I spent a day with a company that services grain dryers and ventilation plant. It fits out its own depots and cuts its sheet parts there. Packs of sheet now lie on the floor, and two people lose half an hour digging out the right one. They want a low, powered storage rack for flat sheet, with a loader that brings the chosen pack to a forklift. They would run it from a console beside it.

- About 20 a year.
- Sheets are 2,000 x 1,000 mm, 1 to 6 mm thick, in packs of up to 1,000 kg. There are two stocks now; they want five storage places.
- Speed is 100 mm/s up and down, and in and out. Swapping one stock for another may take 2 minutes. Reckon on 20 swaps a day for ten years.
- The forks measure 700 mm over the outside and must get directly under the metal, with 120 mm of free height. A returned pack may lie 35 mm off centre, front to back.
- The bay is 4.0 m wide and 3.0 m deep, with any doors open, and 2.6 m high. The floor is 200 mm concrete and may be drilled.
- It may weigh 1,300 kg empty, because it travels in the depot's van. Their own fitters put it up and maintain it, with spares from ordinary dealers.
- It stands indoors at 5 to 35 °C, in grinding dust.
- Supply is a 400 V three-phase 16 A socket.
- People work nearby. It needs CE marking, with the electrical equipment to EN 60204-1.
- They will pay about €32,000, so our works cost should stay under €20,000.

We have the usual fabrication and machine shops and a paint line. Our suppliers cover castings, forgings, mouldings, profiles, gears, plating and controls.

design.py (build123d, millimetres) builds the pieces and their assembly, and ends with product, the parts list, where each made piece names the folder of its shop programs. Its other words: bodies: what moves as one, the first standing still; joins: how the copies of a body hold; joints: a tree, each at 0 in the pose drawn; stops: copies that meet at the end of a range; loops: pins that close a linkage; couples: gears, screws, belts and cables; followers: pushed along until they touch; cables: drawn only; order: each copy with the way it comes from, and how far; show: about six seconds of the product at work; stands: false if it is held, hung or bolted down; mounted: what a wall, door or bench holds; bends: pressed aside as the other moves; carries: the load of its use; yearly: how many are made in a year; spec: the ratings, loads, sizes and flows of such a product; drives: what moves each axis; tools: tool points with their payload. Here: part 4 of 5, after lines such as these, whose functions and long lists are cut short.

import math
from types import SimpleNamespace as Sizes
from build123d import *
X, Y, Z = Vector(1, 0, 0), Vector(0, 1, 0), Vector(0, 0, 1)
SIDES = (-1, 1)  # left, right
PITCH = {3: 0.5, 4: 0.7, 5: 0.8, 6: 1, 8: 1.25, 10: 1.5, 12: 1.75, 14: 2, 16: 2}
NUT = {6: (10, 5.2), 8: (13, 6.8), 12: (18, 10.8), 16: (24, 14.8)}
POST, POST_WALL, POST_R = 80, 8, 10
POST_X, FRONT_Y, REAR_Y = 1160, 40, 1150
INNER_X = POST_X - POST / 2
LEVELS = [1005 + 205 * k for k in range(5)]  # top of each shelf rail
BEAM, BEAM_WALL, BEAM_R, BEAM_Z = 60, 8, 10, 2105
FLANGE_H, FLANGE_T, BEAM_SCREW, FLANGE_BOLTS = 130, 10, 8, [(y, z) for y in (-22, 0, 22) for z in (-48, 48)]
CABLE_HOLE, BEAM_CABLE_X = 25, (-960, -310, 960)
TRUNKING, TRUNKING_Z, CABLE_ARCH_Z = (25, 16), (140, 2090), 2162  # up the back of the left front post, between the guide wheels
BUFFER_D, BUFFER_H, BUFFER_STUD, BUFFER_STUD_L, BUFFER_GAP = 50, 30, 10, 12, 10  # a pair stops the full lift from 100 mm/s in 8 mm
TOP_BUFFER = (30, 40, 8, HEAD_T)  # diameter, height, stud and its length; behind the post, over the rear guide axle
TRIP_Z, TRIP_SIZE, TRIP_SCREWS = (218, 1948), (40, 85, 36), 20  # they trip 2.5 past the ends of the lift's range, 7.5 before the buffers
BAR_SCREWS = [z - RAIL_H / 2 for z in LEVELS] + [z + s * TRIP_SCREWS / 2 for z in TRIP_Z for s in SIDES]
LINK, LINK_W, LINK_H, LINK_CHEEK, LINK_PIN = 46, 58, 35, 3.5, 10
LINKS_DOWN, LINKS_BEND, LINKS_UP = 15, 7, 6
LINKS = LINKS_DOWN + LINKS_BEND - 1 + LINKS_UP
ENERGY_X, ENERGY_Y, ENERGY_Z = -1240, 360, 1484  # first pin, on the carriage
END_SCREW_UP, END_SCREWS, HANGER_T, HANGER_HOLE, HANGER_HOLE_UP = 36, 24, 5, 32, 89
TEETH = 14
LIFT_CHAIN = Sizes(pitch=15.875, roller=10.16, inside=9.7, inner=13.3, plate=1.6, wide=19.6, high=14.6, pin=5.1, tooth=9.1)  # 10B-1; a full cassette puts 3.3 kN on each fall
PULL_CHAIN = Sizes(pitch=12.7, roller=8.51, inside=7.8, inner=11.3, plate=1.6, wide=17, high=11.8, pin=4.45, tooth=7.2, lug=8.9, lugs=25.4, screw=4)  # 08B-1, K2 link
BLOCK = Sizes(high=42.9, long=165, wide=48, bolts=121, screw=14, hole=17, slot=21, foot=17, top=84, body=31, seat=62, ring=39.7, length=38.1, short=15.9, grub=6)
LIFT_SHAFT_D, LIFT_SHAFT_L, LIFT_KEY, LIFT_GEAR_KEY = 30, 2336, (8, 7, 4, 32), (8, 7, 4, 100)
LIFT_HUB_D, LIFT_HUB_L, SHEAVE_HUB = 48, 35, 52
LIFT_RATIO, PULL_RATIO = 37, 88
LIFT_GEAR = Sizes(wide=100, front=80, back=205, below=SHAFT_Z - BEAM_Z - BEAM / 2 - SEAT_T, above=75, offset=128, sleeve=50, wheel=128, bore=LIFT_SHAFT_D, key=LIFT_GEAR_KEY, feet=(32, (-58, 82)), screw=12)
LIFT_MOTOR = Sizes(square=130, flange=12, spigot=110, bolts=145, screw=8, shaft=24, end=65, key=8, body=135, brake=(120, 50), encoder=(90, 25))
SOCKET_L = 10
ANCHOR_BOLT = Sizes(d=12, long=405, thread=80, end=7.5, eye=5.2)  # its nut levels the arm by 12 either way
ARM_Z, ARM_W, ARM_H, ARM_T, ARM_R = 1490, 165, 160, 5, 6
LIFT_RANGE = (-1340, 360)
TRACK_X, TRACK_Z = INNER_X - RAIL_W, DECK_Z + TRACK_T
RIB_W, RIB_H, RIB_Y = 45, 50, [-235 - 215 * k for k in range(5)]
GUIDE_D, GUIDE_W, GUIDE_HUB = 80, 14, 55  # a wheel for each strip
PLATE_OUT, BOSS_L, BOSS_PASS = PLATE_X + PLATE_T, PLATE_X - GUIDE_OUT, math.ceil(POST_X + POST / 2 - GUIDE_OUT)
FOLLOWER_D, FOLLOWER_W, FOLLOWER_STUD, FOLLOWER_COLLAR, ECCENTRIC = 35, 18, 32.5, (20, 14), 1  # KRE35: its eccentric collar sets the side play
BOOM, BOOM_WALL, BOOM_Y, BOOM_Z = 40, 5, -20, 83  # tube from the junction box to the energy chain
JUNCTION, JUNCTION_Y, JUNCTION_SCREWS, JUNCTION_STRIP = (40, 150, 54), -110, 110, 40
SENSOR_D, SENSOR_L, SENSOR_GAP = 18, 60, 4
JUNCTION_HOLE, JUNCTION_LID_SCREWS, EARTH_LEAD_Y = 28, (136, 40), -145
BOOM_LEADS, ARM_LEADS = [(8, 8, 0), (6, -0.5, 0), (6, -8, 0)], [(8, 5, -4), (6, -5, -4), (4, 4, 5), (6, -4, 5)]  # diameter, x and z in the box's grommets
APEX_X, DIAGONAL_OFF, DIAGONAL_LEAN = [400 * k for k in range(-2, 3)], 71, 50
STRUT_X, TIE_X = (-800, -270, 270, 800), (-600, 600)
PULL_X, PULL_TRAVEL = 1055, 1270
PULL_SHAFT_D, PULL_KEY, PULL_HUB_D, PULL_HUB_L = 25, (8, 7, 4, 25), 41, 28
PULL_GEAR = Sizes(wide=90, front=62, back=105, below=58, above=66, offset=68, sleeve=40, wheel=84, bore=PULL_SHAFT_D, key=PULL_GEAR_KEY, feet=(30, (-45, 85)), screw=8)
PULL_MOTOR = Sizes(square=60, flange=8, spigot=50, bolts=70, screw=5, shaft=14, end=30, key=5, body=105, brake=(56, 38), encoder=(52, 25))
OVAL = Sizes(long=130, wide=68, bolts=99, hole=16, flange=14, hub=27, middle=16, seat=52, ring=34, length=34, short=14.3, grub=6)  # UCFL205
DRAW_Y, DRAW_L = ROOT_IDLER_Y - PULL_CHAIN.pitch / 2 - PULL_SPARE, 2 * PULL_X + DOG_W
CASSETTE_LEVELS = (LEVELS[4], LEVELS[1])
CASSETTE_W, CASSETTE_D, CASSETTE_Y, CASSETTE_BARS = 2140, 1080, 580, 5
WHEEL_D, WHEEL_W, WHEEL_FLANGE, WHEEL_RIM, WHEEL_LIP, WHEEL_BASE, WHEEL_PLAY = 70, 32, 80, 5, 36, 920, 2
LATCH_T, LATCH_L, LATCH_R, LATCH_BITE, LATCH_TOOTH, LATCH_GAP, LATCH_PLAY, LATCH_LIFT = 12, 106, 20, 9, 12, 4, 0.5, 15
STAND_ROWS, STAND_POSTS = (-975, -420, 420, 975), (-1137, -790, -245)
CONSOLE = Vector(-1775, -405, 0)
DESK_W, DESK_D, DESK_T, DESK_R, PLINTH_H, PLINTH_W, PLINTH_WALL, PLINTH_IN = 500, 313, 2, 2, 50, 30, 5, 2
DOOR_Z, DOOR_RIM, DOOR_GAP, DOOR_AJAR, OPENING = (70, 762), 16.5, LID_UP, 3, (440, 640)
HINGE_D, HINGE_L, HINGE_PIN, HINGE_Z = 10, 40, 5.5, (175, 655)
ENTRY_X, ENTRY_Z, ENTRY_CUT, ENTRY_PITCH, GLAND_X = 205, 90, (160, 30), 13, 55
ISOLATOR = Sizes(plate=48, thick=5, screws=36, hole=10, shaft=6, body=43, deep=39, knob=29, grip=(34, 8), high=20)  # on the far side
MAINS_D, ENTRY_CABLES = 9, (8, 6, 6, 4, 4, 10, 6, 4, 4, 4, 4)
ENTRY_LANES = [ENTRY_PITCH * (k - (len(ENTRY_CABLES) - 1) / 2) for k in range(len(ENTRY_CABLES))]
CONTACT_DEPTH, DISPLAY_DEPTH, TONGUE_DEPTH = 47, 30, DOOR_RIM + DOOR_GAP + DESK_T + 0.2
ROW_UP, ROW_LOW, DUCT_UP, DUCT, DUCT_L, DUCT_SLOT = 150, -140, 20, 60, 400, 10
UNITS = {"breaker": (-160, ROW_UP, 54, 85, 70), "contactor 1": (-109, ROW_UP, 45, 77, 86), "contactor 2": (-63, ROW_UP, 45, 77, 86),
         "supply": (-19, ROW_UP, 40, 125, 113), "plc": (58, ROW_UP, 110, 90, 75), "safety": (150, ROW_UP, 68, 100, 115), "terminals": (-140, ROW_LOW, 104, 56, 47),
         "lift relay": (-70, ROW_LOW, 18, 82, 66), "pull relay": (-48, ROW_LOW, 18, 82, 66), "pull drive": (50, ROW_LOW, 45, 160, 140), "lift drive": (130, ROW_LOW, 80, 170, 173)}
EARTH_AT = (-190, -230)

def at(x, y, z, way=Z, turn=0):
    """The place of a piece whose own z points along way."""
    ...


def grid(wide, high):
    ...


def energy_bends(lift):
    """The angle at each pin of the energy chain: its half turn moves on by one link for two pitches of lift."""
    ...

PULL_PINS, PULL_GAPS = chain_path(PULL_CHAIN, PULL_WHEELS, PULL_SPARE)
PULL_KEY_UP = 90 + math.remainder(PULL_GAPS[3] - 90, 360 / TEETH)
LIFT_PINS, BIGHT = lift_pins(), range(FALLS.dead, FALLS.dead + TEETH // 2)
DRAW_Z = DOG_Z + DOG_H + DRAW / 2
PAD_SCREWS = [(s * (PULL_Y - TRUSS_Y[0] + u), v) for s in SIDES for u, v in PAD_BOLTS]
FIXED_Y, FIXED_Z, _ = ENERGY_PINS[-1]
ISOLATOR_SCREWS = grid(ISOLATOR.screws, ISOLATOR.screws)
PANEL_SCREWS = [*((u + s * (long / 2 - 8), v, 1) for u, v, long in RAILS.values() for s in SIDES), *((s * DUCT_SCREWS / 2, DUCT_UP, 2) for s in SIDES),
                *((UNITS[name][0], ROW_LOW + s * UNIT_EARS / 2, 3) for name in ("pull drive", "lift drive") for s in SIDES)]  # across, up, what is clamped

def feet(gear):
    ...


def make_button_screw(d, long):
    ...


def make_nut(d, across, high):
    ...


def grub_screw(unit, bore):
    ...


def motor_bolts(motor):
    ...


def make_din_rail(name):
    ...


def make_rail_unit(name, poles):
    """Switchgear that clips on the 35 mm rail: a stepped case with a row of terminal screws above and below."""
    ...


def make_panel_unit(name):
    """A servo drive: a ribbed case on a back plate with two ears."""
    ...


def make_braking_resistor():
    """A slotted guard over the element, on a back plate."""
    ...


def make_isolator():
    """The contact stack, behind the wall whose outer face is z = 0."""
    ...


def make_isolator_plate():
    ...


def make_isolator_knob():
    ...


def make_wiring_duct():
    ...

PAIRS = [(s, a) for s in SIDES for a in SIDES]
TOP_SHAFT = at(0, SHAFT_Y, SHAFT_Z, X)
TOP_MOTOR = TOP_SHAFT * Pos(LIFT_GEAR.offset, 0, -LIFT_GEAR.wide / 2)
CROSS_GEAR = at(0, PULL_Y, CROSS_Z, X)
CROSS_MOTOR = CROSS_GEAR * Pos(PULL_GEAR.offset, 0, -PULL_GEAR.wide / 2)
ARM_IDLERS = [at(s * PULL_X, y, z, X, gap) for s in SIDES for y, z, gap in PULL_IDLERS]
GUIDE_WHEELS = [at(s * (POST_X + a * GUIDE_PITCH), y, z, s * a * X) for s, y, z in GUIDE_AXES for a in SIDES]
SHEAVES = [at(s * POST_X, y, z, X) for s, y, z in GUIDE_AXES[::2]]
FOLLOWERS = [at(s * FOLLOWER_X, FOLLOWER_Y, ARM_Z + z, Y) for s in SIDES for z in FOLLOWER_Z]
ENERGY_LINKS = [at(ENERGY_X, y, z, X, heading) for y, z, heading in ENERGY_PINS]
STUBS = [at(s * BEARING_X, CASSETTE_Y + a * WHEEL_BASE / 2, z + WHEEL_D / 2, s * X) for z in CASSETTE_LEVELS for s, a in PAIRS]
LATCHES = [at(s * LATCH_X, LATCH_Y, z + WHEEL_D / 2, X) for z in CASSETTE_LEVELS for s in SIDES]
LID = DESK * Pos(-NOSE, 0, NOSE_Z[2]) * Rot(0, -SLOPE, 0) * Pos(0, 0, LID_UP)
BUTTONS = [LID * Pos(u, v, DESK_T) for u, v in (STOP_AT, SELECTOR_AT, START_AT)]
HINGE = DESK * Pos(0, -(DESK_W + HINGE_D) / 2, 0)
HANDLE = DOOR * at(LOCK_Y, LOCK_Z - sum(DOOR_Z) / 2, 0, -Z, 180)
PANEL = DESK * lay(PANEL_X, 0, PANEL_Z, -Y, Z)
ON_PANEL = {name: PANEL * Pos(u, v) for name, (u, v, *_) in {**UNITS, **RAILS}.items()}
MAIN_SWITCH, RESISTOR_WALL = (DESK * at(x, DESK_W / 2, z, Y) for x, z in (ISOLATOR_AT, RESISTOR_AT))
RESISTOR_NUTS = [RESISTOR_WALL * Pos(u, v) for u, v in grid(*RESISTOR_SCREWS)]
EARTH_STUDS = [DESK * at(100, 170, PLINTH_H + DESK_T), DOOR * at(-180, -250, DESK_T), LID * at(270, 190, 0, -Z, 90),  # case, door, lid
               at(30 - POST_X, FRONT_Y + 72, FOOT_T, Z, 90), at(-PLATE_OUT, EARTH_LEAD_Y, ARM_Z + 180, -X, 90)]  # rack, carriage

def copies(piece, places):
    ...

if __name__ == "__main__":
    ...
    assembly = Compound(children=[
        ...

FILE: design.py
        *copies(make_nut(6, *NUT[6]), [p * Pos(0, 0, 2) for p in EARTH_STUDS] + [PANEL * Pos(*EARTH_AT, 1)]),  # Earth nut
        *copies(make_button_screw(4, 8), [PANEL * Pos(u, v, w) for u, v, w in PANEL_SCREWS]),  # Gear screw
        ON_PANEL["long"] * make_din_rail("long"),  # Long DIN rail-1
        ON_PANEL["short"] * make_din_rail("short"),  # Short DIN rail-1
        PANEL * Pos(0, DUCT_UP) * make_wiring_duct(),  # Wiring duct-1
        MAIN_SWITCH * make_isolator(),  # Isolator-1
        MAIN_SWITCH * make_isolator_plate(),  # Isolator plate-1
        MAIN_SWITCH * make_isolator_knob(),  # Isolator knob-1
        *copies(make_button_screw(4, 16), [MAIN_SWITCH * Pos(u, v, ISOLATOR.thick) for u, v in ISOLATOR_SCREWS]),  # Isolator screw
        ON_PANEL["breaker"] * make_rail_unit("breaker", 3),  # Breaker-1
        *copies(make_rail_unit("contactor 1", 5), [ON_PANEL["contactor 1"], ON_PANEL["contactor 2"]]),  # Contactor
        ON_PANEL["supply"] * make_rail_unit("supply", 4),  # Power supply-1
        ON_PANEL["plc"] * make_rail_unit("plc", 14),  # PLC-1
        ON_PANEL["safety"] * make_rail_unit("safety", 4),  # Safety relay-1
        ON_PANEL["terminals"] * make_rail_unit("terminals", 20),  # Terminal row-1
        *copies(make_rail_unit("lift relay", 2), [ON_PANEL["lift relay"], ON_PANEL["pull relay"]]),  # Brake relay
        ON_PANEL["pull drive"] * make_panel_unit("pull drive"),  # Extractor driver-1
        ON_PANEL["lift drive"] * make_panel_unit("lift drive"),  # Lift driver-1
        RESISTOR_WALL * Pos(0, 0, 1) * make_braking_resistor(),  # Braking resistor-1
        *copies(make_button_screw(4, 12), [p * Pos(0, 0, 1 + DESK_T) for p in RESISTOR_NUTS]),  # Resistor screw
    ])


# ---------------------------------------------------------------- product: pieces

DARK, GREEN, BROWN, PALE, BLACK = "#26262a paint", "#6fae2a paint", "#5a2f1a paint", "#d9d2bf paint", "black paint"
BRIGHT, ZINC, BLACKED = "bright steel", "zinc steel", "blackened steel"
S235, S355, DC01, C45, CRMO = "mild steel S235", "structural steel S355", "steel DC01", "steel C45", "alloy steel 42CrMo4"
MADE = {
    (S235, DARK): "Rear foot, Buffer post, Post cap, Gusset, Head gusset, Shelf rail, Wheel stop, Tie beam, Beam flange, Reducer seat, Level flag, "
                  "Chain keeper, Chain hanger, Peg, Stand runner, Stand tab, Stand member, Stand post, Stand cap",
    (S355, DARK): "Front foot, Head plate, Front post, Left rear post, Right rear post, Cassette side, Cassette bar, Stub axle, Hook, Latch, Catch, Dog, Dog toe, Draw bar",
    (S235, GREEN): "Left arm top, Right arm top, Left arm bottom, Right arm bottom, Arm end, Doubler, Arm cover, Fence, Fence rib, Tip cheek, Root cheek, Cable conduit, Take-up lug, Packer, "
                   "Stiffener, Follower block, Cable boom, Chain plate, Switch cam, Sensor finger, Switch plate, Chord, Diagonal, Strut, Lattice tie, Lattice pad, Lattice shim, Reducer cradle",
    (S355, GREEN): "Carriage plate, Striker, End stop, Guide boss, Axle cap",
    (S235, BROWN): "Track",
    ("wear steel 450 HB", BRIGHT): "Guide strip",
    (S235, BLACKED): "Ear spacer, Snub spacer, Take-up collar, Guide spacer",
    (C45, DARK): "Lift shaft, Extractor shaft",
    (C45, BLACKED): "Cassette wheel",
    (CRMO, BLACKED): "Guide axle, Guide wheel",
    (CRMO, ZINC): "Anchor bolt",
    (DC01, PALE): "Console floor, Console near side, Console far side, Console front, Console back, Console lid, Console door",
    (S235, PALE): "Panel post, Door lug",
    (S235, BLACK): "Plinth front, Plinth side",
    ("galvanised steel DX51D", ZINC): "Mounting panel",
    ("aluminium 6063-T6", "aluminium"): "Sensor bar",
    ("acetal (POM)", "black plastic"): "Wear strip",
}
STANDARD = {  # screws and nuts on the shafts, the chains' links and the carriage are set with medium thread locker
    "Beam screw": "ISO4762 M8x20", "Bar screw": "ISO4762 M5x25", "Tail screw": "ISO4762 M5x80", "Lift set screw": "ISO4026 M6x8",
    "Block washer": "ISO7089 M14", "Block screw": "ISO4762 M14x30", "Lift reducer screw": "ISO4762 M12x30", "Lift flange screw": "ISO4762 M8x25",
    "Cover screw": "ISO7380 M5x8", "Strip screw": "ISO10642 M3x8", "Draw stud": "ROD M6x40", "Draw nut": "ISO4032 M6",
    "Anchor lock nut": "ISO7040 M12", "Flange grub screw": "ISO4026 M6x6", "Earth nut": "ISO4032 M6", "Axle screw": "ISO10642 M8x25", "Arm sensor screw": "ISO4762 M4x25",
    "Junction screw": "ISO7380 M5x12", "End screw": "ISO7380 M5x10", "Pad screw": "ISO4762 M10x30", "Extractor set screw": "ISO4026 M6x8",
    "Flange washer": "ISO7089 M12", "Flange screw": "ISO4762 M12x35", "Extractor reducer screw": "ISO4762 M8x20", "Extractor flange screw": "ISO4762 M5x16",
    "Idler screw": "ISO4762 M12x55", "Tip idler screw": "ISO4762 M12x80", "Idler nut": "ISO4032 M12", "Dog screw": "ISO4762 M4x12", "Root idler screw": "ISO4762 M12x60",
    "Block grub screw": "ISO4026 M6x6", "Follower nut": "ISO4032 M16x1.5", "Junction lid screw": "ISO7380 M4x10", "Tongue screw": "ISO7380 M5x8",
    "Wheel bearing inner ring": "BEARING 6004", "Wheel bearing outer ring": "BEARING 6004", "Plinth screw": "ISO7380 M5x8", "Lid screw": "ISO7380 M4x12",
    "Panel screw": "ISO7380 M6x12", "Earth screw": "ISO4762 M6x16", "Gear screw": "ISO7380 M4x8", "Isolator screw": "ISO7380 M4x16", "Resistor screw": "ISO7380 M4x12",
}


def bought(name, material, finish, grams, *threads):
    return {"bought": name, "material": material, "finish": finish, "grams": grams, **({"threads": list(threads)} if threads else {})}


def thread(male, d, start, way, pitch=None):
    return {"male": male, "d": d, "pitch": pitch or PITCH[d], "from": list(start), "to": list(Vector(start) + way)}


def gearmotor(axis, gear, motor, reducer, servo, grams):
    tapped = [thread(False, motor.screw, (gear.offset + u, v, -gear.wide / 2), (2 * motor.screw + 2) * Z) for u, v in motor_bolts(motor)]
    tapped += [thread(False, gear.screw, (v, -gear.below, u), 2 * gear.screw * Y) for u, v in feet(gear)]
    return {f"{axis} reducer housing": bought(reducer, "cast iron", DARK, grams[0], *tapped), f"{axis} reducer output": bought(reducer, "steel", BLACKED, grams[1]),
            f"{axis} reducer input": bought(reducer, "steel", BRIGHT, grams[2]), f"{axis} stator": bought(servo, "steel", BLACK, grams[3]),
            f"{axis} rotor": bought(servo, "steel", BRIGHT, grams[4]), f"{axis} brake": bought(servo, "steel", "#b8b29c paint", grams[5]),
            f"{axis} encoder": bought(servo, "aluminium", "aluminium", grams[6])}


PILLOW, FLANGED = "pillow block ball bearing UCP206", "two-bolt flange ball bearing UCFL205"
ARM_IDLER = "idler sprocket 08B-1, 14 teeth, on a sealed double-row ball bearing, bore 12"
GUIDE_NEEDLES, CAM_FOLLOWER = "full-complement needle roller bearing HN4020, 40 x 47 x 20, packed with grease, with inner ring 35 x 40 x 20.5", "cam follower KRE35 with eccentric collar, needle bearing"
HOIST_CHAIN = f"roller chain 10B-1, 22 kN, {len(LIFT_PINS) - 1} links and a press-fit, cottered connecting link, one of a matched pair"
ENERGY_CHAIN = "energy chain 25 x 40 inside, pitch 46, radius 100, with end brackets"
BULLET, DOOR_LOCK, DISPLAY_UNIT = "lift-off barrel hinge 10 x 40, for welding", "cabinet handle with quarter-turn key lock", "text display 24 V 3 W, RS-485, cut-out 92 x 50"
STOP, SELECTOR, START = "emergency stop button 22 mm, twist release", "panel selector switch 22 mm, 3 positions, spring return", "panel push button 22 mm, spring return"
CAM_SWITCH = "main switch, rotary cam, 4 poles, 400 V 16 A, plate 48 x 48, padlock handle"
BARREL = thread(True, 22, (0, 0, 0), -14 * Z, 1.5)

PIECES = {name: {"folder": name.lower().replace(" ", "_").replace("-", "_"), "material": material, "finish": finish}
          for (material, finish), names in MADE.items() for name in names.split(", ")}
PIECES |= {name: {"bought": size} for name, size in STANDARD.items()}
PIECES |= {
    "Track stop": {**PIECES["Wheel stop"], "finish": BROWN},
    "Plinth tab": {**PIECES["Stand tab"], "finish": BLACK},
    **gearmotor("Lift", LIFT_GEAR, LIFT_MOTOR, "parallel-shaft helical reducer 37:1, 400 N m, hollow shaft 30",
                "servo motor 130 flange, 400 V 2 kW, 9.55 N m, 2000 rpm, with 24 V 16 N m brake and absolute encoder", (24000, 5400, 3900, 7600, 2700, 2000, 300)),
    **gearmotor("Extractor", PULL_GEAR, PULL_MOTOR, "parallel-shaft helical reducer 88:1, 120 N m, hollow shaft 25",
                "servo motor 60 flange, 230 V 400 W, 1.27 N m, 3000 rpm, with 24 V brake and absolute encoder", (7000, 2000, 900, 950, 330, 380, 90)),
    "Pillow block": bought(PILLOW, "cast iron", DARK, 1160),
    "Pillow block ring": bought(PILLOW, "bearing steel 100Cr6", BRIGHT, 140, thread(False, BLOCK.grub, grub_screw(BLOCK, LIFT_SHAFT_D).position, BLOCK.grub * Y)),
    "Flange bearing": bought(FLANGED, "cast iron", GREEN, 535),
    "Flange bearing ring": bought(FLANGED, "bearing steel 100Cr6", BRIGHT, 86, thread(False, OVAL.grub, grub_screw(OVAL, PULL_SHAFT_D).position, OVAL.grub * Y)),
    "Guide bearing inner ring": bought(GUIDE_NEEDLES, "bearing steel 100Cr6", BRIGHT, 46),
    "Guide bearing outer ring": bought(GUIDE_NEEDLES, "bearing steel 100Cr6", BRIGHT, 72),
    "Thrust washer": bought("oiled bronze thrust washer 35 x 52 x 1.5", "sintered bronze", "bronze", 12),
    "Follower stud": bought(CAM_FOLLOWER, "bearing steel 100Cr6", BLACKED, 110, thread(True, 16, (0, 0, -FOLLOWER_COLLAR[1]), (FOLLOWER_COLLAR[1] - FOLLOWER_STUD) * Z, 1.5)),
    "Follower roller": bought(CAM_FOLLOWER, "bearing steel 100Cr6", BRIGHT, 60),
    "Lift chain": bought(HOIST_CHAIN, "steel", BLACKED, 3785),
    "Lift chain dead fall": bought(HOIST_CHAIN, "steel", BLACKED, 380),
    "Lift chain bight": bought(HOIST_CHAIN, "steel", BLACKED, 105),
    "Extractor chain": bought(f"roller chain 08B-1, {len(PULL_PINS) - 1} links, 18 kN, one of a matched pair", "steel", BLACKED, 2000),
    "Connecting link": bought(HOIST_CHAIN, "steel", BLACKED, 10),
    "Link plate": bought(HOIST_CHAIN, "steel", BLACKED, 4),
    "Anchor bolt": {**PIECES["Anchor bolt"], "threads": [thread(True, ANCHOR_BOLT.d, (0, 0, ANCHOR_BOLT.long - ANCHOR_BOLT.end), -ANCHOR_BOLT.thread * Z)]},
    "Load washer": bought("ring force sensor for M12, 10 kN, 24 V, 4-20 mA", "stainless steel", BLACKED, 45),
    "Lift sheave": bought("idler sprocket 10B-1, 14 teeth, hardened, bored 47 N7", C45, BLACKED, 200),
    "Extractor lug link": bought("connecting link 08B-1 with K2 lugs on both sides", "steel", BLACKED, 17),
    "Lift sprocket": bought("sprocket 10B-1, 14 teeth, hardened, bore 30 with keyway", C45, BLACKED, 440,
                            thread(False, 6, (-LIFT_HUB_D / 2, 0, LIFT_HUB_L / 2), (LIFT_HUB_D - LIFT_SHAFT_D) / 2 * X)),
    "Extractor sprocket": bought("sprocket 08B-1, 14 teeth, hardened, bore 25 with keyway", C45, BLACKED, 240,
                                 thread(False, 6, (-PULL_HUB_D / 2, 0, PULL_HUB_L / 2), (PULL_HUB_D - PULL_SHAFT_D) / 2 * X)),
    "Arm idler": bought(ARM_IDLER, C45, BLACKED, 165),
    "Arm idler ring": bought(ARM_IDLER, "bearing steel 100Cr6", BRIGHT, 35),
    "Lift key": bought("feather key 8 x 7 x 32 to DIN 6885", C45, BRIGHT, 13),
    "Lift middle key": bought("feather key 8 x 7 x 100 to DIN 6885", C45, BRIGHT, 43),
    "Extractor middle key": bought("feather key 8 x 7 x 70 to DIN 6885", C45, BRIGHT, 30),
    "Extractor key": bought("feather key 8 x 7 x 25 to DIN 6885", C45, BRIGHT, 10),
    "Circlip": {**bought("shaft circlip DIN 471 20 x 1.2, groove 19 x 1.3", "spring steel", BLACKED, 1.3), "flexible": True},
    "Bore circlip": {**bought("bore circlip DIN 472 42 x 1.75, groove 44.5 x 1.85", "spring steel", BLACKED, 5.4), "flexible": True},
    "Rivet nut": {**bought("blind rivet nut M4, flat head, sheet 0.5-3, steel", "steel", ZINC, 1.4, thread(False, 4, (0, 0, 1), -9.7 * Z)), "set": True},
    "Earth stud": bought("weld stud M6 x 12, ISO 13918 PT, steel 4.8, copper plated", S235, "copper", 2.3, thread(True, 6, (0, 0, 1), 11 * Z)),
    "Earth terminal": bought("crimp ring terminal M6, bare, 4-6 mm2", "copper, tinned", "tin", 1.9),
    "Lid gasket": bought("self-adhesive foam tape 10 x 6, 1.6 m", "EPDM foam", "light grey plastic", 14),
    "Door gasket": bought("self-adhesive foam tape 10 x 6, 2.4 m", "EPDM foam", "light grey plastic", 20),
    "Air filter": bought("clip-in louvre with filter mat, cut-out 92 x 92", "ABS", "light grey plastic", 45),
    "Filter fan": bought("clip-in filter fan 24 V 2.4 W, 25 m3/h, cut-out 92 x 92", "ABS", "light grey plastic", 160),
    "Floor anchor": bought("wedge anchor M16 x 150 with nut and washer", "steel", ZINC, 98),
    "Stand anchor": bought("wedge anchor M8 x 75 with nut and washer", "steel", ZINC, 13),
    "Plinth anchor": bought("wedge anchor M8 x 75 with nut and washer", "steel", ZINC, 13),
    "Eye bolt": bought("forged eye screw M8", "forged steel C15E", ZINC, 47, thread(True, 8, (0, 0, 0), -13 * Z)),
    "Brace": bought("wire rope 4 mm with turnbuckle and end links", "steel", ZINC, 340),
    "Buffer": bought("polyurethane buffer 50 x 30 on a steel base with M10 stud, 90 Shore A, 27 kN, 120 J", "polyurethane rubber", "black rubber", 130, thread(True, BUFFER_STUD, (0, 0, 0), -BUFFER_STUD_L * Z)),
    "Top buffer": bought("polyurethane buffer 30 x 40 on a steel base with M8 stud, 90 Shore A, 9 kN", "polyurethane rubber", "black rubber", 50, thread(True, TOP_BUFFER[2], (0, 0, 0), -TOP_BUFFER[3] * Z)),
    "Trunking": bought("self-adhesive mini trunking 25 x 16, 1950 long", "PVC", "black plastic", 210),
    "Grommet": bought("rubber grommet for a 25 mm hole", "rubber EPDM", "black rubber", 2),
    "Slot grommet": bought("oval rubber grommet 60 x 14", "rubber EPDM", "black rubber", 2),
    "Entry grommet": bought("rubber cable entry grommet, 11 ways", "rubber EPDM", "black rubber", 68),
    "Rear box grommet": bought("strain relief grommet for a 28 mm hole, 3 ways", "rubber EPDM", "white plastic", 4),
    "Front box grommet": bought("strain relief grommet for a 28 mm hole, 4 ways", "rubber EPDM", "white plastic", 4),
    "Energy chain moving end": bought(ENERGY_CHAIN, "PA6-GF30", "black plastic", 26),
    "Energy chain link": bought(ENERGY_CHAIN, "PA6-GF30", "black plastic", 36),
    "Energy chain fixed end": bought(ENERGY_CHAIN, "PA6-GF30", "black plastic", 24),
    "Barrel sensor": bought("inductive sensor M18, 8 mm, 24 V PNP, M12 plug", "brass", "chrome", 55, thread(True, SENSOR_D, (0, 0, 0), (SENSOR_L - 12) * Z, 1)),
    "Sensor nut": bought("sensor nut M18 x 1", "brass", "chrome", 8, thread(False, SENSOR_D, (0, 0, 0), 4 * Z, 1)),
    "Overtravel sensor": bought("inductive safety sensor, 15 mm, 24 V", "PBT-GF30", "black plastic", 190, *[thread(False, 5, (0, s * TRIP_SCREWS / 2, 0), 10 * Z) for s in SIDES]),
    "Arm sensor": bought("inductive block sensor, 10 mm, 24 V PNP", "PBT-GF30", "#7d8184 plastic", 90),
    "Junction box": bought("junction box 150 x 54 x 40 with 20 terminals", "PC V0", "white plastic", 150,
                           *[thread(False, 4, (u, v, JUNCTION[0] - 2), -10 * Z) for u, v in grid(*JUNCTION_LID_SCREWS)]),
    "Junction lid": bought("lid of the junction box", "PC V0", "white plastic", 20),
    "Hinge pin half": bought(BULLET, S235, PALE, 14),
    "Hinge socket half": bought(BULLET, S235, PALE, 9),
    "Lock housing": bought(DOOR_LOCK, "PA6-GF30", "black plastic", 45, BARREL),
    "Lock handle": bought(DOOR_LOCK, "zinc", BLACK, 120, thread(False, 5, (0, 0, -TONGUE_DEPTH - 3), 10 * Z)),
    "Lock tongue": bought("cam for a quarter-turn lock, 8 square", "steel", ZINC, 14),
    "Ring nut": bought("panel nut M22 x 1.5", "PA6", "black plastic", 2, thread(False, 22, (0, 0, 0), 5 * Z, 1.5)),
    "Stop body": bought(STOP, "PA6", "black plastic", 12, BARREL),
    "Stop head": bought(STOP, "PA6", "#c0281e plastic", 14),
    "Selector body": bought(SELECTOR, "PA6", "black plastic", 12, BARREL),
    "Selector head": bought(SELECTOR, "PA6", "black plastic", 8),
    "Start body": bought(START, "PA6", "chrome", 12, BARREL),
    "Start head": bought(START, "PA6", "white plastic", 3),
    "Contact block": bought("holder with two contact blocks for 22 mm buttons, 24 V 3 A", "PA6", "black plastic", 32),
    "Display case": bought(DISPLAY_UNIT, "ABS", "#4c5a34 plastic", 150),
    "Display screen": bought(DISPLAY_UNIT, "glass", "#8fd43c plastic", 25),
    "Gland": bought("cable gland M20 x 1.5, cable 7 to 13 mm, nylon, IP68", "PA6", "light grey plastic", 13, thread(True, 20, (0, 0, 0), -9 * Z, 1.5)),
    "Gland nut": bought("gland locknut M20 x 1.5", "PA6", "light grey plastic", 2, thread(False, 20, (0, 0, 0), 6 * Z, 1.5)),
    "Mains plug": bought("CEE plug 400 V 16 A, 3P + N + PE", "PA6", "#c0281e plastic", 170),
    "Long DIN rail": bought("DIN rail 35 x 7.5, 400 long", "steel", ZINC, 135),
    "Short DIN rail": bought("DIN rail 35 x 7.5, 190 long", "steel", ZINC, 65),
    "Wiring duct": bought("slotted wiring duct 60 x 60, 400 long", "PVC", "grey plastic", 140),
    "Isolator": bought(CAM_SWITCH, "PA6", "black plastic", 80, *[thread(False, 4, (u, v, -DESK_T), -12 * Z) for u, v in ISOLATOR_SCREWS]),
    "Isolator plate": bought(CAM_SWITCH, "ABS", "yellow plastic", 11),
    "Isolator knob": bought(CAM_SWITCH, "PA6", "#c0281e plastic", 8),
    "Breaker": bought("circuit breaker C10, 3 poles + N, 400 V 10 A", "PA6", "white plastic", 330),
    "Contactor": bought("contactor, 4 poles, 400 V 12 A, coil 24 V", "PA6", "dark grey plastic", 360),
    "Power supply": bought("DIN rail power supply 230 V to 24 V 5 A", "aluminium", "aluminium", 600),
    "PLC": bought("PLC 24 V, 14 inputs, 10 outputs, two analogue inputs, two pulse outputs", "PC-ABS", "dark grey plastic", 420),
    "Safety relay": bought("configurable safety relay 24 V, 20 inputs, 4 safe transistor outputs, 2 safe relay outputs, off-delay", "PA6", "yellow plastic", 420),
    "Terminal row": bought("row of 20 two-tier terminal blocks 2.5 mm2, 24 A", "PA6", "grey plastic", 170),
    "Brake relay": bought("DIN rail relay, coil 24 V, two forcibly guided contacts 6 A, with varistor", "PA6", "dark grey plastic", 65),
    "Extractor driver": bought("servo driver 230 V 400 W, 2.8 A, 8.5 A peak, safe torque off", "aluminium", "black plastic", 1000),
    "Lift driver": bought("servo driver 400 V 2 kW, 8.4 A, 20 A peak, safe torque off", "aluminium", "black plastic", 2500),
    "Braking resistor": bought("braking resistor 100 ohm 600 W (2 kW for 20 s), in a guard, with thermal switch", "steel", ZINC, 2300),
}


# ---------------------------------------------------------------- product: order of assembly, and the joins that each step makes

JOINS, BODIES = [], {}


def some(name, count, lot=0):
    """The copies in one lot of count: a side's, a cassette's, an axle's."""
    return [f"{name}-{lot * count + k + 1}" for k in range(count)]


def put(what, *moves, on=(), by="weld"):
    """One step; moves lead from the place outward, and each copy is joined to all of on."""
    what, moves = [what] if isinstance(what, str) else what, [list(move) for move in moves]
    JOINS.extend([copy, other, by] for copy in what for other in ([on] if isinstance(on, str) else on))
    if len(moves) == 1:
        return {"put": what, "from": list(Vector(moves[0]).normalized()), "travel": Vector(moves[0]).length}
    return {"put": what, **({"path": moves} if moves else {})}


def built(name, steps, *moves, joins=()):
    """A group that is built aside, and the step that brings it."""
    JOINS.extend(list(join) for join in joins)
    return [{"group": name, "steps": steps}, put("@" + name, *moves)]


def members(steps):
    return [copy for step in steps for copy in (members(step["steps"]) if "group" in step else step["put"]) if copy[0] != "@"]


def side_frame(i, s, hand):
    n, rear = i + 1, f"{hand} rear post-1"
    foot, post, head, rails = f"Front foot-{n}", f"Front post-{n}", f"Head plate-{n}", some("Shelf rail", len(LEVELS), i)
    strips = some("Guide strip", 4, i)
    steps = [put(foot), put([post, f"Buffer post-{n}"], 40 * Z, on=foot), put(some("Gusset", 4, i), 40 * Z, on=(foot, post)),
             put(head, 40 * Z, on=post), put(f"Chain keeper-{n}", 40 * Z, on=head), put(some("Head gusset", 2, i), -100 * Y, on=(post, head)), put(strips[:2], -40 * Y, on=post), put(strips[2:], 40 * Y, on=post),
             put(rails, -40 * s * X, on=post), put(rear, 40 * s * X, on=rails), put(f"Rear foot-{n}", -40 * Z, on=rear), put(f"Post cap-{n}", 40 * Z, on=rear)]
    steps += [put(stop, 40 * Z, on=rail) for stop, rail in zip(some("Wheel stop", len(LEVELS), i), rails)]
    steps += [put(catch, -40 * s * X, on=rail) for catch, rail in zip(some("Catch", len(LEVELS), i), rails)]
    if s < 0:
        steps += [put(flag, -40 * X, on=rail) for flag, rail in zip(some("Level flag", len(LEVELS)), rails)] + [put("Chain hanger-1", -40 * X, on=rails[1]), put("Earth stud-4", 20 * Z, on=foot)]
    return steps


def reeving(n, s):
    """The tail is let down the post on a wire, until its end link meets the screw."""
    return [put(f"Load washer-{n}", 40 * Z), *built(f"anchor bolt {n}", [put(f"Anchor bolt-{n}"), put(f"Anchor lock nut-{n}", 60 * Z)], ANCHOR_BOLT.long * Z),
            {"put": [f"Lift chain-{n}", f"Lift chain bight-{n}", f"Lift chain dead fall-{n}"], "in_place": "threaded"}, put(f"Tail screw-{n}", -100 * s * X),
            put(f"Connecting link-{n}", -60 * s * X), put(f"Link plate-{n}", 20 * s * X, on=f"Connecting link-{n}", by="press")]


def tie_beam(i):
    beam = f"Tie beam-{i + 1}"
    steps = [put(beam)] + [put(flange, 40 * s * X, on=beam) for s, flange in zip(SIDES, some("Beam flange", 2, i))]
    return steps + ([] if i else [put("Reducer seat-1", 40 * Z, on=beam), put(some("Gusset", 2, 4), -80 * Y, on=(beam, "Reducer seat-1"))])


def reducer(axis):
    return [f"{axis} reducer {part}-1" for part in ("housing", "output", "input")]


def motor(axis):
    return [f"{axis} {part}-1" for part in ("stator", "rotor", "brake", "encoder")]


def through_shaft(axis, key_way):
    """Pushed through the reducer's hollow shaft, with its middle key."""
    return built(f"keyed {axis.lower()} shaft", [put(f"{axis} shaft-1"), put(f"{axis} middle key-1", key_way)], LIFT_SHAFT_L * X)


def lift_shaft():
    steps = [put(reducer("Lift")), *through_shaft("Lift", 20 * Y)]
    for n, s in enumerate(SIDES, 1):
        steps += [put([f"Pillow block-{n}", f"Pillow block ring-{n}"], 200 * s * X), put(f"Block grub screw-{n}", 50 * Z),
                  put(f"Lift key-{n}", 20 * Y), put(f"Lift sprocket-{n}", 150 * s * X), put(f"Lift set screw-{n}", -80 * Y)]
    return steps


def lattice():
    chords = some("Chord", 4)
    steps = [put(chords[0]), put(some("Lattice tie", 2), 40 * Y, on=chords[0]), put("Reducer cradle-1", 40 * Y, on=chords[0]),
             put(chords[2], 40 * Y, on=some("Lattice tie", 2) + ["Reducer cradle-1"]), put(some("Diagonal", 2 * len(APEX_X)), 40 * Z, on=chords[:2]),
             put(some("Strut", len(STRUT_X)), 40 * Z, on=chords[2:]), put(chords[1::2], 40 * Z), put(some("Lattice tie", 2, 1), 60 * Z, on=chords[1::2])]
    return steps + [put(pad, 40 * s * X, on=chords[:2] if a < 0 else chords[2:]) for pad, (s, a) in zip(some("Lattice pad", 4), PAIRS)]


def arm(i, s, hand):
    n, top, bottom = i + 1, f"{hand} arm top-1", f"{hand} arm bottom-1"
    plate, (tip, root) = f"Carriage plate-{n}", some("Arm end", 2, i)
    side = [put(plate), put([f"Stiffener-{n}", *some("Follower block", 2, i)], 40 * s * X, on=plate), put(some("Guide boss", 2, i), -40 * s * X, on=plate),
            put(f"Striker-{n}", -40 * Z, on=plate)]  # its bosses are bored before it goes on the arm
    steps = [put(top), put(f"Doubler-{n}", 40 * s * X, on=top), put([f"Tip cheek-{n}", f"Root cheek-{n}"], -40 * Z, on=top), put(f"Take-up lug-{n}", 40 * Z, on=f"Tip cheek-{n}"),
             *([put("Cable conduit-1", -40 * X, on="Doubler-1"), put("Cable conduit-2", -40 * X, on=top)] if s < 0 else []),
             put(bottom, -40 * Z, on=top), put(tip, -200 * Z, on=(top, bottom)), put(root, -200 * Z, on=(top, bottom)),
             put(f"Track-{n}", 40 * Z, on=top), put(f"Track stop-{n}", 80 * Z, on=f"Track-{n}"), put(f"Fence-{n}", 80 * Z, on=(top, f"Track-{n}")),
             put(some("Fence rib", len(RIB_Y), i), 80 * Z, on=(top, f"Fence-{n}")), put(f"Packer-{n}", 40 * s * X, on=bottom),
             put(some("End stop", 2, i), 40 * Z, on=top), *built(f"{hand} plate", side, 40 * s * X, joins=[(plate, f"Packer-{n}", "weld")])]
    if s < 0:
        steps += [put(["Cable boom-1", "Sensor finger-1", "Earth stud-5"], -40 * X, on=plate), put("Chain plate-1", 40 * Y, on="Cable boom-1"),
                  put("Switch cam-1", 40 * X, on="Cable boom-1"), put("Switch plate-1", -40 * Y, on=tip)]
    return steps


def guide_axle(k, s, way):
    """Its wheels, washers and sheave or spacer are held in line, and the axle is pushed through from the inside."""
    def on_bearing(wheel, bearing):
        inner, outer = (f"Guide bearing {ring} ring-{bearing}" for ring in ("inner", "outer"))
        return built(wheel.lower(), [put(wheel), put([inner, outer], 30 * s * X)], 130 * way, joins=[(outer, wheel, "press")])
    n, side = k + 1, k // 2 + 1
    middle = [put(f"Guide spacer-{side}", 130 * way)] if k % 2 else on_bearing(f"Lift sheave-{side}", len(GUIDE_WHEELS) + side)
    washers = [put(washer, 130 * way) for washer in some("Thrust washer", 4, k)]
    return [washers[3], *on_bearing(f"Guide wheel-{2 * n}", 2 * n), washers[2], *middle, washers[1], *on_bearing(f"Guide wheel-{2 * n - 1}", 2 * n - 1), washers[0],
            put(f"Guide axle-{n}", -150 * s * X), put(f"Axle cap-{n}", 20 * s * X), put(f"Axle screw-{n}", 40 * s * X)]


def earthing(n, *onward):
    away = 20 * Plane((EARTH_STUDS + [PANEL])[n - 1]).z_dir
    return [put(f"Earth terminal-{n}", away, *onward), put(f"Earth nut-{n}", away, *onward)]


def extractor_side(i, s):
    n, out, hatch = i + 1, s * X, -200 * Z
    idlers = [[f"Arm idler-{k}", f"Arm idler ring-{k}"] for k in range(4 * i + 1, 4 * i + 5)]
    screws, nuts, spacers = some("Idler screw", 2, i), some("Idler nut", 4, i), some("Ear spacer", 2, i)
    grub = Vector(0, -1, 0).rotate(Axis.X, PULL_KEY_UP)
    return [put(some("Lattice shim", 2, i), 200 * Z), put(some("Pad screw", len(PAD_SCREWS), i), -40 * out), *[put(some(f"Flange {part}", 2, i), -50 * out, 50 * Y, 200 * Z) for part in ("washer", "screw")],
            put(f"Extractor sprocket-{n}", 45 * out, hatch), put(f"Extractor set screw-{n}", 120 * grub),
            put(screws, -70 * out, 200 * Z), put(some("Snub spacer", 2, i), 50 * out, hatch), put(idlers[2], 45 * out, hatch), put(idlers[3], 45 * out, hatch), put(nuts[2:], 25 * out, hatch),
            put(spacers[0], 100 * Y), put(idlers[0], 100 * Y), put(f"Root idler screw-{n}", -80 * out), put(nuts[0], 25 * out, 100 * Y),
            *built(f"take-up {n}", [put(f"Take-up collar-{n}"), put(f"Draw stud-{n}", 20 * Y), put(f"Draw nut-{n}", 30 * Y)], -90 * Y),
            put(spacers[1], -60 * Y), put(idlers[1], -80 * Y), put(f"Tip idler screw-{n}", -110 * out), put(nuts[1], 40 * out),
            put(f"Arm cover-{n}", -20 * Z), put(some("Cover screw", 4, i), -20 * Z)]

def carriage():
    key_way = Vector(0, 20, 0).rotate(Axis.X, PULL_KEY_UP)
    gearmotor = [put(reducer("Extractor")), put(motor("Extractor"), -60 * X), put(some("Extractor flange screw", 4), -200 * X)]
    steps = [*built("lattice beam", lattice()), *built("extractor gearmotor", gearmotor, 200 * Z), put(some("Extractor reducer screw", 4), -40 * Z), *through_shaft("Extractor", key_way)]
    for n, s in enumerate(SIDES, 1):
        steps += [put([f"Flange bearing-{n}", f"Flange bearing ring-{n}"], 120 * s * X),
                  put(f"Flange grub screw-{n}", -50 * Y, 150 * Z), put(f"Extractor key-{n}", key_way)]
    for i, (s, hand) in enumerate(zip(SIDES, HANDS)):
        steps += [*built(f"{hand} arm", arm(i, s, hand), 100 * s * X), put(f"Wear strip-{i + 1}", 20 * Z), put(some("Strip screw", 3, i), 20 * Z),
                  *extractor_side(i, s), *guide_axle(2 * i, s, -Z)]
        for k in (2 * i + 1, 2 * i + 2):
            steps += [put([f"Follower stud-{k}", f"Follower roller-{k}"], 34 * Y, 80 * s * X), put(f"Follower nut-{k}", -19 * Y, 80 * s * X)]
    bar = [put("Draw bar-1"), put(some("Dog", 2), -20 * Z, on="Draw bar-1"), *[put(f"Dog toe-{n}", -20 * Z, on=f"Dog-{n}") for n in (1, 2)],
           put(some("Extractor lug link", 2), -20 * Z), put(some("Dog screw", 8), -40 * Z)]
    return steps + [*built("draw bar", bar, 100 * Z), {"put": some("Extractor chain", 2), "in_place": "threaded"},
                    put("Arm sensor-1", 60 * Z), put(some("Arm sensor screw", 2), -40 * Y), put("Arm sensor-2", 40 * X), put(some("Arm sensor screw", 2, 1), 40 * X),
                    *built("junction box", [put("Junction box-1"), put("Rear box grommet-1", 20 * Y, on="Junction box-1", by="press"), put("Front box grommet-1", -20 * Y, on="Junction box-1", by="press")], -60 * X),
                    put(some("Junction screw", 2), -60 * X), put("Junction lid-1", -20 * X), put(some("Junction lid screw", 4), -20 * X), *earthing(5),
                    put(["Grommet-4", "Grommet-5"], 20 * X, 60 * Z, on="Left arm top-1", by="press"), put("Slot grommet-1", -20 * Z, on="Left arm bottom-1", by="press")]


def cassette(i):
    sides, bars = some("Cassette side", 2, i), some("Cassette bar", CASSETTE_BARS, i)
    pegs = some("Peg", 4, i)
    steps = [put(sides[0]), put(bars, 40 * X, on=sides), put(sides[1], 40 * X), put(pegs[::2], -40 * Y, on=bars[0]), put(pegs[1::2], 40 * Y, on=bars[-1]),
             put(some("Hook", 2, i), -40 * Y, on=bars[0])]
    steps += [put(some("Stub axle", 2, 2 * i + k), 80 * s * X, on=sides[k]) for k, s in enumerate(SIDES)]
    steps += [put(latch, 60 * s * X) for s, latch in zip(SIDES, some("Latch", 2, i))]
    for n, (s, _) in enumerate(PAIRS, 4 * i + 1):
        wheel, bearings = f"Cassette wheel-{n}", [[f"Wheel bearing {ring} ring-{k}" for ring in ("inner", "outer")] for k in (2 * n - 1, 2 * n)]
        steps += [*built(f"cassette wheel {n}", [put(wheel), *[put(rings, 40 * s * X) for rings in bearings], put(f"Bore circlip-{n}", 20 * s * X)], 50 * s * X,
                         joins=[(outer, wheel, "press") for _, outer in bearings]), put(f"Circlip-{n}", 20 * s * X)]
    return steps


def stand():
    runners, rows = some("Stand runner", 2), some("Stand member", len(STAND_ROWS))
    steps = [put(runners[0]), put(rows, 40 * Z, on=runners), put(runners[1], -40 * Z)]
    steps += [put(some("Stand tab", 2, k), 40 * Y, on=runner) for k, runner in enumerate(runners)]
    steps += [put(some("Stand post", len(STAND_POSTS), k), 40 * Z, on=row) for k, row in enumerate(rows)]
    return steps + [put(f"Stand cap-{k + 1}", 20 * Z, on=f"Stand post-{k + 1}") for k in range(len(STAND_ROWS) * len(STAND_POSTS))]


def console():
    floor, near, far, back = "Console floor-1", "Console near side-1", "Console far side-1", "Console back-1"
    plinth = [put("Plinth front-1"), put(some("Plinth side", 2), 60 * Z, on=some("Plinth front", 2)), put("Plinth front-2", 40 * X),
              *[put(some("Plinth tab", 2, k), 60 * Z, on=f"Plinth front-{k + 1}") for k in range(2)]]
    case = [put(floor), put("Earth stud-1", 20 * Z, on=floor), put(back, 40 * X, on=floor), put(some("Panel post", 4), -40 * X, on=back), put("Console front-1", -40 * X, on=floor),
            put(near, -40 * Y, on=(floor, back, "Console front-1")), put(far, 40 * Y, on=(floor, back, "Console front-1")), put(some("Hinge pin half", 2), -40 * Y, on=near),
            put(some("Rivet nut", 2), -20 * Y, on=near, by="stake"), put(some("Rivet nut", 2, 1) + some("Rivet nut", 4, 1), 20 * Y, on=far, by="stake")]
    panel = [put("Mounting panel-1"), put(["Long DIN rail-1", "Short DIN rail-1", "Wiring duct-1", "Extractor driver-1", "Lift driver-1"], -40 * X),
             put(some("Gear screw", len(PANEL_SCREWS)), -200 * X), put("Earth screw-1", 30 * X), *earthing(6),
             put(["Breaker-1", *some("Contactor", 2), "Power supply-1", "PLC-1", "Safety relay-1"], -40 * X, on="Long DIN rail-1", by="snap"),
             put(["Terminal row-1", *some("Brake relay", 2)], -40 * X, on="Short DIN rail-1", by="snap")]
    up, out = Plane(LID).z_dir, Plane(HANDLE).z_dir
    lid = [put("Console lid-1"), put("Earth stud-3", -20 * up, on="Console lid-1"), *earthing(3), put("Lid gasket-1", -40 * up, on="Console lid-1", by="glue"),
           *[put([f"{name} body-1", f"{name} head-1"], 40 * up) for name in BUTTON_NAMES], put(some("Ring nut", 3), -40 * up),
           *[put(f"Contact block-{k + 1}", -40 * up, on=f"{name} body-1", by="snap") for k, name in enumerate(BUTTON_NAMES)], put(["Display case-1", "Display screen-1"], 50 * up)]
    door = [put("Console door-1"), put(["Earth stud-2", "Door lug-1"], -30 * out, on="Console door-1"), *earthing(2), put(some("Hinge socket half", 2), -40 * Y, on="Console door-1"), put(["Lock housing-1", "Lock handle-1"], 50 * out),
            put("Ring nut-4", -40 * out), put("Lock tongue-1", -20 * out), put("Tongue screw-1", -20 * out)]
    return [*built("plinth", plinth, 100 * Z), put(some("Plinth anchor", 4), 60 * Z), *built("case", case, 40 * Z), put(some("Plinth screw", 4), 60 * Z), *earthing(1), put(["Air filter-1", "Filter fan-1"], 60 * Y, on=far, by="snap"),
            put("Door gasket-1", -40 * X, on="Console front-1", by="glue"), put(some("Gland", 2), 30 * Y), put(some("Gland nut", 2), -60 * Y), put("Entry grommet-1", 30 * Y, on=far, by="press"),
            *built("panel", panel, -400 * X), put(some("Panel screw", 4), -400 * X),
            put("Isolator-1", -60 * Y), put(["Isolator plate-1", "Isolator knob-1"], 40 * Y), put(some("Isolator screw", 4), 40 * Y), put("Braking resistor-1", 40 * Y), put(some("Resistor screw", 4), 100 * Y),
            *built("lid", lid, 80 * up, joins=[("Display case-1", "Console lid-1", "snap")]), put(some("Lid screw", 2), -20 * Y), put(some("Lid screw", 2, 1), 20 * Y),
            *built("door", door, 14 * Z, -100 * X)]


HANDS, BUTTON_NAMES = ("Left", "Right"), ("Stop", "Selector", "Start")
CARRIAGE, CASSETTES = carriage(), [cassette(i) for i in range(2)]
ON_THE_POSTS = [*guide_axle(1, -1, Z), *guide_axle(3, 1, Z),
                *built("level sensor", [put("Barrel sensor-1"), put("Sensor nut-1", -50 * X)], -40 * X), put("Sensor nut-2", 20.5 * X, 60 * Y)]
ON_THE_LEFT = [put("Trunking-1", 40 * Y, -200 * X, on="Front post-1", by="glue"),
               put("Sensor bar-1", -60 * X), put(some("Overtravel sensor", 2), 40 * Y), put(some("Bar screw", len(BAR_SCREWS)), -40 * Y)]
ENERGY = ["Energy chain moving end-1", *some("Energy chain link", LINKS), "Energy chain fixed end-1"]
ORDER = [
    *built("carriage", CARRIAGE),  # it waits on trestles, and each frame comes from behind, a little inward to pass the rear boss
    *built("left frame", side_frame(0, -1, "Left") + ON_THE_LEFT, BOSS_PASS * X, 500 * Y), *built("right frame", side_frame(1, 1, "Right"), -BOSS_PASS * X, 500 * Y),
    *built("front beam", tie_beam(0), 300 * Y), *built("rear beam", tie_beam(1), 300 * Y), put(some("Beam screw", 2 * len(FLANGE_BOLTS)), 40 * X),
    put(some("Beam screw", 2 * len(FLANGE_BOLTS), 1), -40 * X), put(some("Floor anchor", 16), 90 * Z), *earthing(4, 80 * Y),
    put(some("Eye bolt", 2), 30 * X), put(some("Eye bolt", 2, 1), -30 * X), {"put": some("Brace", 2), "in_place": "opened"},
    put(some("Grommet", len(BEAM_CABLE_X)), 20 * Y, on="Tie beam-1", by="press"),
    put(some("Buffer", 2), 20 * Z), put(some("Top buffer", 2), -20 * Z), *ON_THE_POSTS,
    *built("lift shaft", lift_shaft(), -15 * Y, 100 * Z), put(some("Block washer", 4), 80 * Z), put(some("Block screw", 4), 100 * Z), put(some("Lift reducer screw", 4), -120 * Z, -300 * Y),
    put(motor("Lift"), -80 * X), put(some("Lift flange screw", 4), -250 * X), *reeving(1, -1), *reeving(2, 1),
    put(ENERGY[::LINKS + 1], -100 * X), put(some("End screw", 2), 60 * Y), put(some("End screw", 2, 1), -60 * Y),
    *[{"put": [link], "in_place": "opened"} for link in ENERGY[1:-1]],
    *built("upper cassette", CASSETTES[0], 15 * Z, -PULL_TRAVEL * Y), *built("lower cassette", CASSETTES[1], 15 * Z, -PULL_TRAVEL * Y),
    *built("stand", stand(), 100 * Z), put(some("Stand anchor", 4), 60 * Z), *console(), put("Mains plug-1", 100 * Z),
]
JOINS += [["Brace-1", "Eye bolt-1", "linked"], ["Brace-1", "Eye bolt-4", "linked"], ["Brace-2", "Eye bolt-2", "linked"], ["Brace-2", "Eye bolt-3", "linked"]]
JOINS += [[f"Lift chain bight-{n}", f"Lift sheave-{n}", "linked"] for n in (1, 2)]
JOINS += [[wheel, f"Shelf rail-{2 + len(LEVELS) * (s > 0)}", "rests"] for wheel, (s, _) in zip(some("Cassette wheel", 4, 1), PAIRS)]
JOINS += [[latch, on, "rests"] for k, latch in enumerate(some("Latch", 2, 1)) for on in (f"Catch-{2 + len(LEVELS) * k}", f"Stub axle-{5 + 2 * k}")]




def hinge(name, on, place, parts=None, **more):
    """A body that turns about the z axis of place."""
    if parts:
        BODIES[name] = parts
    return {"name": name, "type": "hinge", "on": on, "moves": name, "at": list(place.position), "axis": list(Plane(place).z_dir), **more}


def slide(name, on, place, parts, travel, **more):
    return {**hinge(name, on, place, parts), "type": "slide", "range": list(travel), **more}


def follow(follows, drive, between, **more):
    return {"follows": follows, "drive": drive, "between": between, **more}


PICK = CASSETTE_LEVELS[0] - TRACK_Z  # the lift that brings the tracks level with the top rails, and the draw bar into the hooks
LIFT_TURN, PULL_TURN = (360 / TEETH / chain.pitch for chain in (LIFT_CHAIN, PULL_CHAIN))  # degrees a mm
JOINTS = [
    slide("lift", "frame", at(0, FRONT_Y, ARM_Z), None, LIFT_RANGE, after={"extractor": PULL_TRAVEL, "cassette": -PICK}),
    slide("extractor", "lift", at(0, DRAW_Y, DRAW_Z, -Y), ["Draw bar-1", *some("Dog", 2), *some("Dog toe", 2), *some("Extractor lug link", 2), *some("Dog screw", 8)], (0, PULL_TRAVEL),
          after={"lift": PICK, "cassette": -PICK}),
    slide("cassette", "extractor", at(0, DRAW_Y, DRAW_Z), None, (-PICK, 0), lifts_off=True, comes_out=True, after={"extractor": PULL_TRAVEL}),
    hinge("lift shaft", "frame", TOP_SHAFT, ["Lift shaft-1", "Lift reducer output-1", "Lift middle key-1", *some("Lift key", 2), *some("Lift sprocket", 2), *some("Lift set screw", 2), *some("Pillow block ring", 2), *some("Block grub screw", 2)]),
    hinge("lift rotor", "frame", TOP_MOTOR, ["Lift rotor-1", "Lift reducer input-1"]),
    hinge("extractor shaft", "lift", CROSS_GEAR, ["Extractor shaft-1", "Extractor reducer output-1", "Extractor middle key-1", *some("Extractor key", 2), *some("Extractor sprocket", 2),
                                                  *some("Extractor set screw", 2), *some("Flange bearing ring", 2), *some("Flange grub screw", 2)]),
    hinge("extractor rotor", "lift", CROSS_MOTOR, ["Extractor rotor-1", "Extractor reducer input-1"]),
    *[hinge(f"sheave {n}", "lift", place, [f"Lift sheave-{n}", f"Lift chain bight-{n}", f"Guide bearing outer ring-{len(GUIDE_WHEELS) + n}"]) for n, place in enumerate(SHEAVES, 1)],
    *[hinge(f"arm idler {n}", "lift", place, [f"Arm idler-{n}"]) for n, place in enumerate(ARM_IDLERS, 1)],
    *[hinge(f"guide wheel {n}", "lift", place, [f"Guide wheel-{n}", f"Guide bearing outer ring-{n}"]) for n, place in enumerate(GUIDE_WHEELS, 1)],
    *[hinge(f"follower {n}", "lift", place, [f"Follower roller-{n}"]) for n, place in enumerate(FOLLOWERS, 1)],
    *[hinge(f"cassette wheel {n}", "cassette", at(*place.position, X), [f"Cassette wheel-{n}", *some("Wheel bearing outer ring", 2, n - 1)]) for n, place in enumerate(STUBS[:4], 1)],
    *[hinge(f"latch {n}", "cassette", at(*place.position, -X), [f"Latch-{n}"], range=[0, LATCH_LIFT]) for n, place in enumerate(LATCHES[:2], 1)],
    *[hinge(f"link {n}", f"link {n - 1}" if n > 1 else "lift", place, [f"Energy chain link-{n}"], range=[-bend - 3, 180 / LINKS_BEND - bend + 3], limp=True)
      for n, (place, bend) in enumerate(zip(ENERGY_LINKS, energy_bends(0)), 1)],
    hinge("door", "frame", HINGE * Pos(0, 0, HINGE_Z[0]), ["Console door-1", "Door lug-1", *some("Hinge socket half", 2), "Lock housing-1", "Ring nut-4", "Earth stud-2", "Earth terminal-2", "Earth nut-2"],
          range=[-DOOR_AJAR, 210 - DOOR_AJAR], lifts_off=True, holds_by="hand"),
    hinge("handle", "door", HANDLE, ["Lock handle-1", "Lock tongue-1", "Tongue screw-1"], range=[-90, 0], holds_by=["Lock housing-1", "Lock handle-1"]),
    slide("stop", "frame", BUTTONS[0], ["Stop head-1"], (-5, 0)),
    hinge("selector", "frame", BUTTONS[1], ["Selector head-1"], range=[-45, 45]),
    slide("start", "frame", BUTTONS[2], ["Start head-1"], (-5, 0)),
    hinge("isolator", "frame", MAIN_SWITCH, ["Isolator knob-1"], range=[0, 90]),
]
MOVING = {copy for parts in BODIES.values() for copy in parts}
BODIES["cassette"] = [copy for copy in members(CASSETTES[0]) if copy not in MOVING]
BODIES["lift"] = [copy for copy in members(CARRIAGE + ON_THE_POSTS) if copy not in MOVING] + [ENERGY[0], *some("End screw", 2)]

# A sheave rolls on its dead fall, so the live fall runs at twice the lift's speed: the lift shaft turns twice as fast as the sheaves, once for 111 mm of lift.
COUPLES = [
    *[follow(f"sheave {n}", "lift", [f"Lift sheave-{n}", f"Lift chain dead fall-{n}"], ratio=LIFT_TURN) for n in (1, 2)],
    *[follow("lift shaft", f"sheave {n}", [f"Lift sprocket-{n}", f"Lift sheave-{n}"], belt=f"Lift chain-{n}", crossed=True, ratio=-2) for n in (1, 2)],
    follow("lift rotor", "lift shaft", ["Lift reducer input-1", "Lift reducer output-1"], ratio=-LIFT_RATIO, unit=True),
    *[follow("extractor shaft", "extractor", [f"Extractor sprocket-{n}", f"Extractor lug link-{n}"], belt=f"Extractor chain-{n}", ratio=-PULL_TURN) for n in (1, 2)],
    follow("extractor rotor", "extractor shaft", ["Extractor reducer input-1", "Extractor reducer output-1"], ratio=-PULL_RATIO, unit=True),
    *[follow(f"arm idler {k}", "extractor shaft", [f"Arm idler-{k}", f"Extractor sprocket-{n}"], belt=f"Extractor chain-{n}", crossed=True, ratio=-1)
      for n in (1, 2) for k in range(4 * n - 3, 4 * n + 1)],
]


def lift_to(height, seconds, **more):
    """A move of the lift, with the energy chain rolling after it."""
    links = {f"link {n}": now - drawn for n, (now, drawn) in enumerate(zip(energy_bends(height), energy_bends(0)), 1) if 1 < n < LINKS}
    wheels = {f"guide wheel {n}": math.copysign(1, place.position.Y) * Plane(place).z_dir.X * math.degrees(2 * height / GUIDE_D) for n, place in enumerate(GUIDE_WHEELS, 1)}
    return {"move": {"lift": height, **links, **wheels, **more}, "seconds": seconds, "steady": True}


WHEEL_TURNS = {f"cassette wheel {n}": math.degrees(2 * PULL_TRAVEL / WHEEL_D) for n in range(1, 5)}
SHOW = [lift_to(2 * LINK, 0.5, cassette=-2 * LINK), lift_to(PICK, 0.6, cassette=-PICK), {"move": {"extractor": PULL_TRAVEL, **WHEEL_TURNS}, "seconds": 2.2},
        *[lift_to(2 * LINK * k, 0.2) for k in range(1, -15, -1)]]


# ---------------------------------------------------------------- product: cables


def route(body, d, *corners):
    """Points and directions of a cable that runs straight between corners, and rounds each at over three diameters."""
    line = [Vector(corner) for corner in corners]
    ways = [(b - a).normalized() for a, b in zip(line, line[1:])]
    points = [(line[0], ways[0])]
    for p, before, after in zip(line[1:], ways, ways[1:]):
        cut = 3.3 * d * math.tan(math.radians(before.get_angle(after)) / 2)
        points += [(p - before * cut, before), (p + after * cut, after)]
    return [[body, list(p), list(way)] for p, way in points + [(line[-1], ways[-1])]]


def cable(d, through, finish="black rubber"):
    return {"d": d, "finish": finish, "through": through}


def spot(place, *point):
    return (place * Pos(*point)).position


def from_console(lane, unit, across):
    """From a unit's underside, out through a lane of the entry grommet and down to the floor."""
    u, v, _, high, deep = UNITS[unit]
    start, x, wall = spot(PANEL, u + across, v - high / 2, deep / 2), CONSOLE.X + ENTRY_X + ENTRY_LANES[lane], CONSOLE.Y + DESK_W / 2
    return [start, start - 40 * Z, (x, start.Y, ENTRY_Z), (x, wall + 45, ENTRY_Z), (x, wall + 130, ENTRY_CABLES[lane] / 2)]


def over_floor(lane, unit, across, x, y):
    corners = from_console(lane, unit, across)
    return corners + [(corners[-1][0], y, corners[-1][2]), (x, y, corners[-1][2])]


def up_the_post(lane, unit, across, y, dx, dy, dz):
    """Behind the left foot and up the trunking; dx and dy are the cable's place in it, dz its place in the arch over the guide wheel's way."""
    x = dx - POST_X
    return over_floor(lane, unit, across, x, y) + [(x, POST + dy, TRUNKING_Z[0] - 30), (x, POST + dy, CABLE_ARCH_Z + dz)]


def into_the_beam(corners, dy, dz):
    """On from the arch, and in at the beam's left grommet; dy and dz are the cable's place in the bundle."""
    x, z = BEAM_CABLE_X[0] + dy, BEAM_Z + dz
    return corners + [(20 - INNER_X, *corners[-1][1:]), (x, FRONT_Y + 85, z), (x, FRONT_Y + dy, z)]


def socket(place, motor, side):
    return spot(place, 0, side * motor.encoder[0] * 0.2, -motor.body - motor.brake[1] - motor.encoder[1] - SOCKET_L)


def lift_motor_cable(lane, across, y, place, dy, side):
    end, x = socket(TOP_MOTOR, LIFT_MOTOR, side), BEAM_CABLE_X[1] - dy
    back = end.X - 55 - 12 * side
    return into_the_beam(up_the_post(lane, "lift drive", across, y, *place), dy, 0) + [(x, FRONT_Y + dy, BEAM_Z), (x, FRONT_Y + 75, BEAM_Z), (back, end.Y, BEAM_Z + 50), (back, end.Y, end.Z), end]


def carriage_cable(lane, unit, across):
    """Over the floor, up to the hanger, and through the energy chain and the boom to the junction box."""
    d, dx, _ = BOOM_LEADS[lane]
    x, back = ENERGY_X + dx, FIXED_Y + 75 + dx
    fixed = route("frame", d, *over_floor(lane, unit, across, x, back), (x, back, FIXED_Z + HANGER_HOLE_UP), (x, FIXED_Y, FIXED_Z + HANGER_HOLE_UP), (x, FIXED_Y, FIXED_Z + LINK / 2))
    chain = [[f"link {n}", list(spot(place, LINK / 2, 0, dx)), list(-Plane(place).x_dir)] for n, place in enumerate(ENERGY_LINKS[:-1], 1)]
    moving = route("lift", d, (x, ENERGY_Y, ENERGY_Z + LINK / 2), (x, ENERGY_Y, ARM_Z + BOOM_Z), (x, JUNCTION_Y + JUNCTION_STRIP / 2, ARM_Z + BOOM_Z))
    return cable(d, fixed + chain[::-1] + moving)
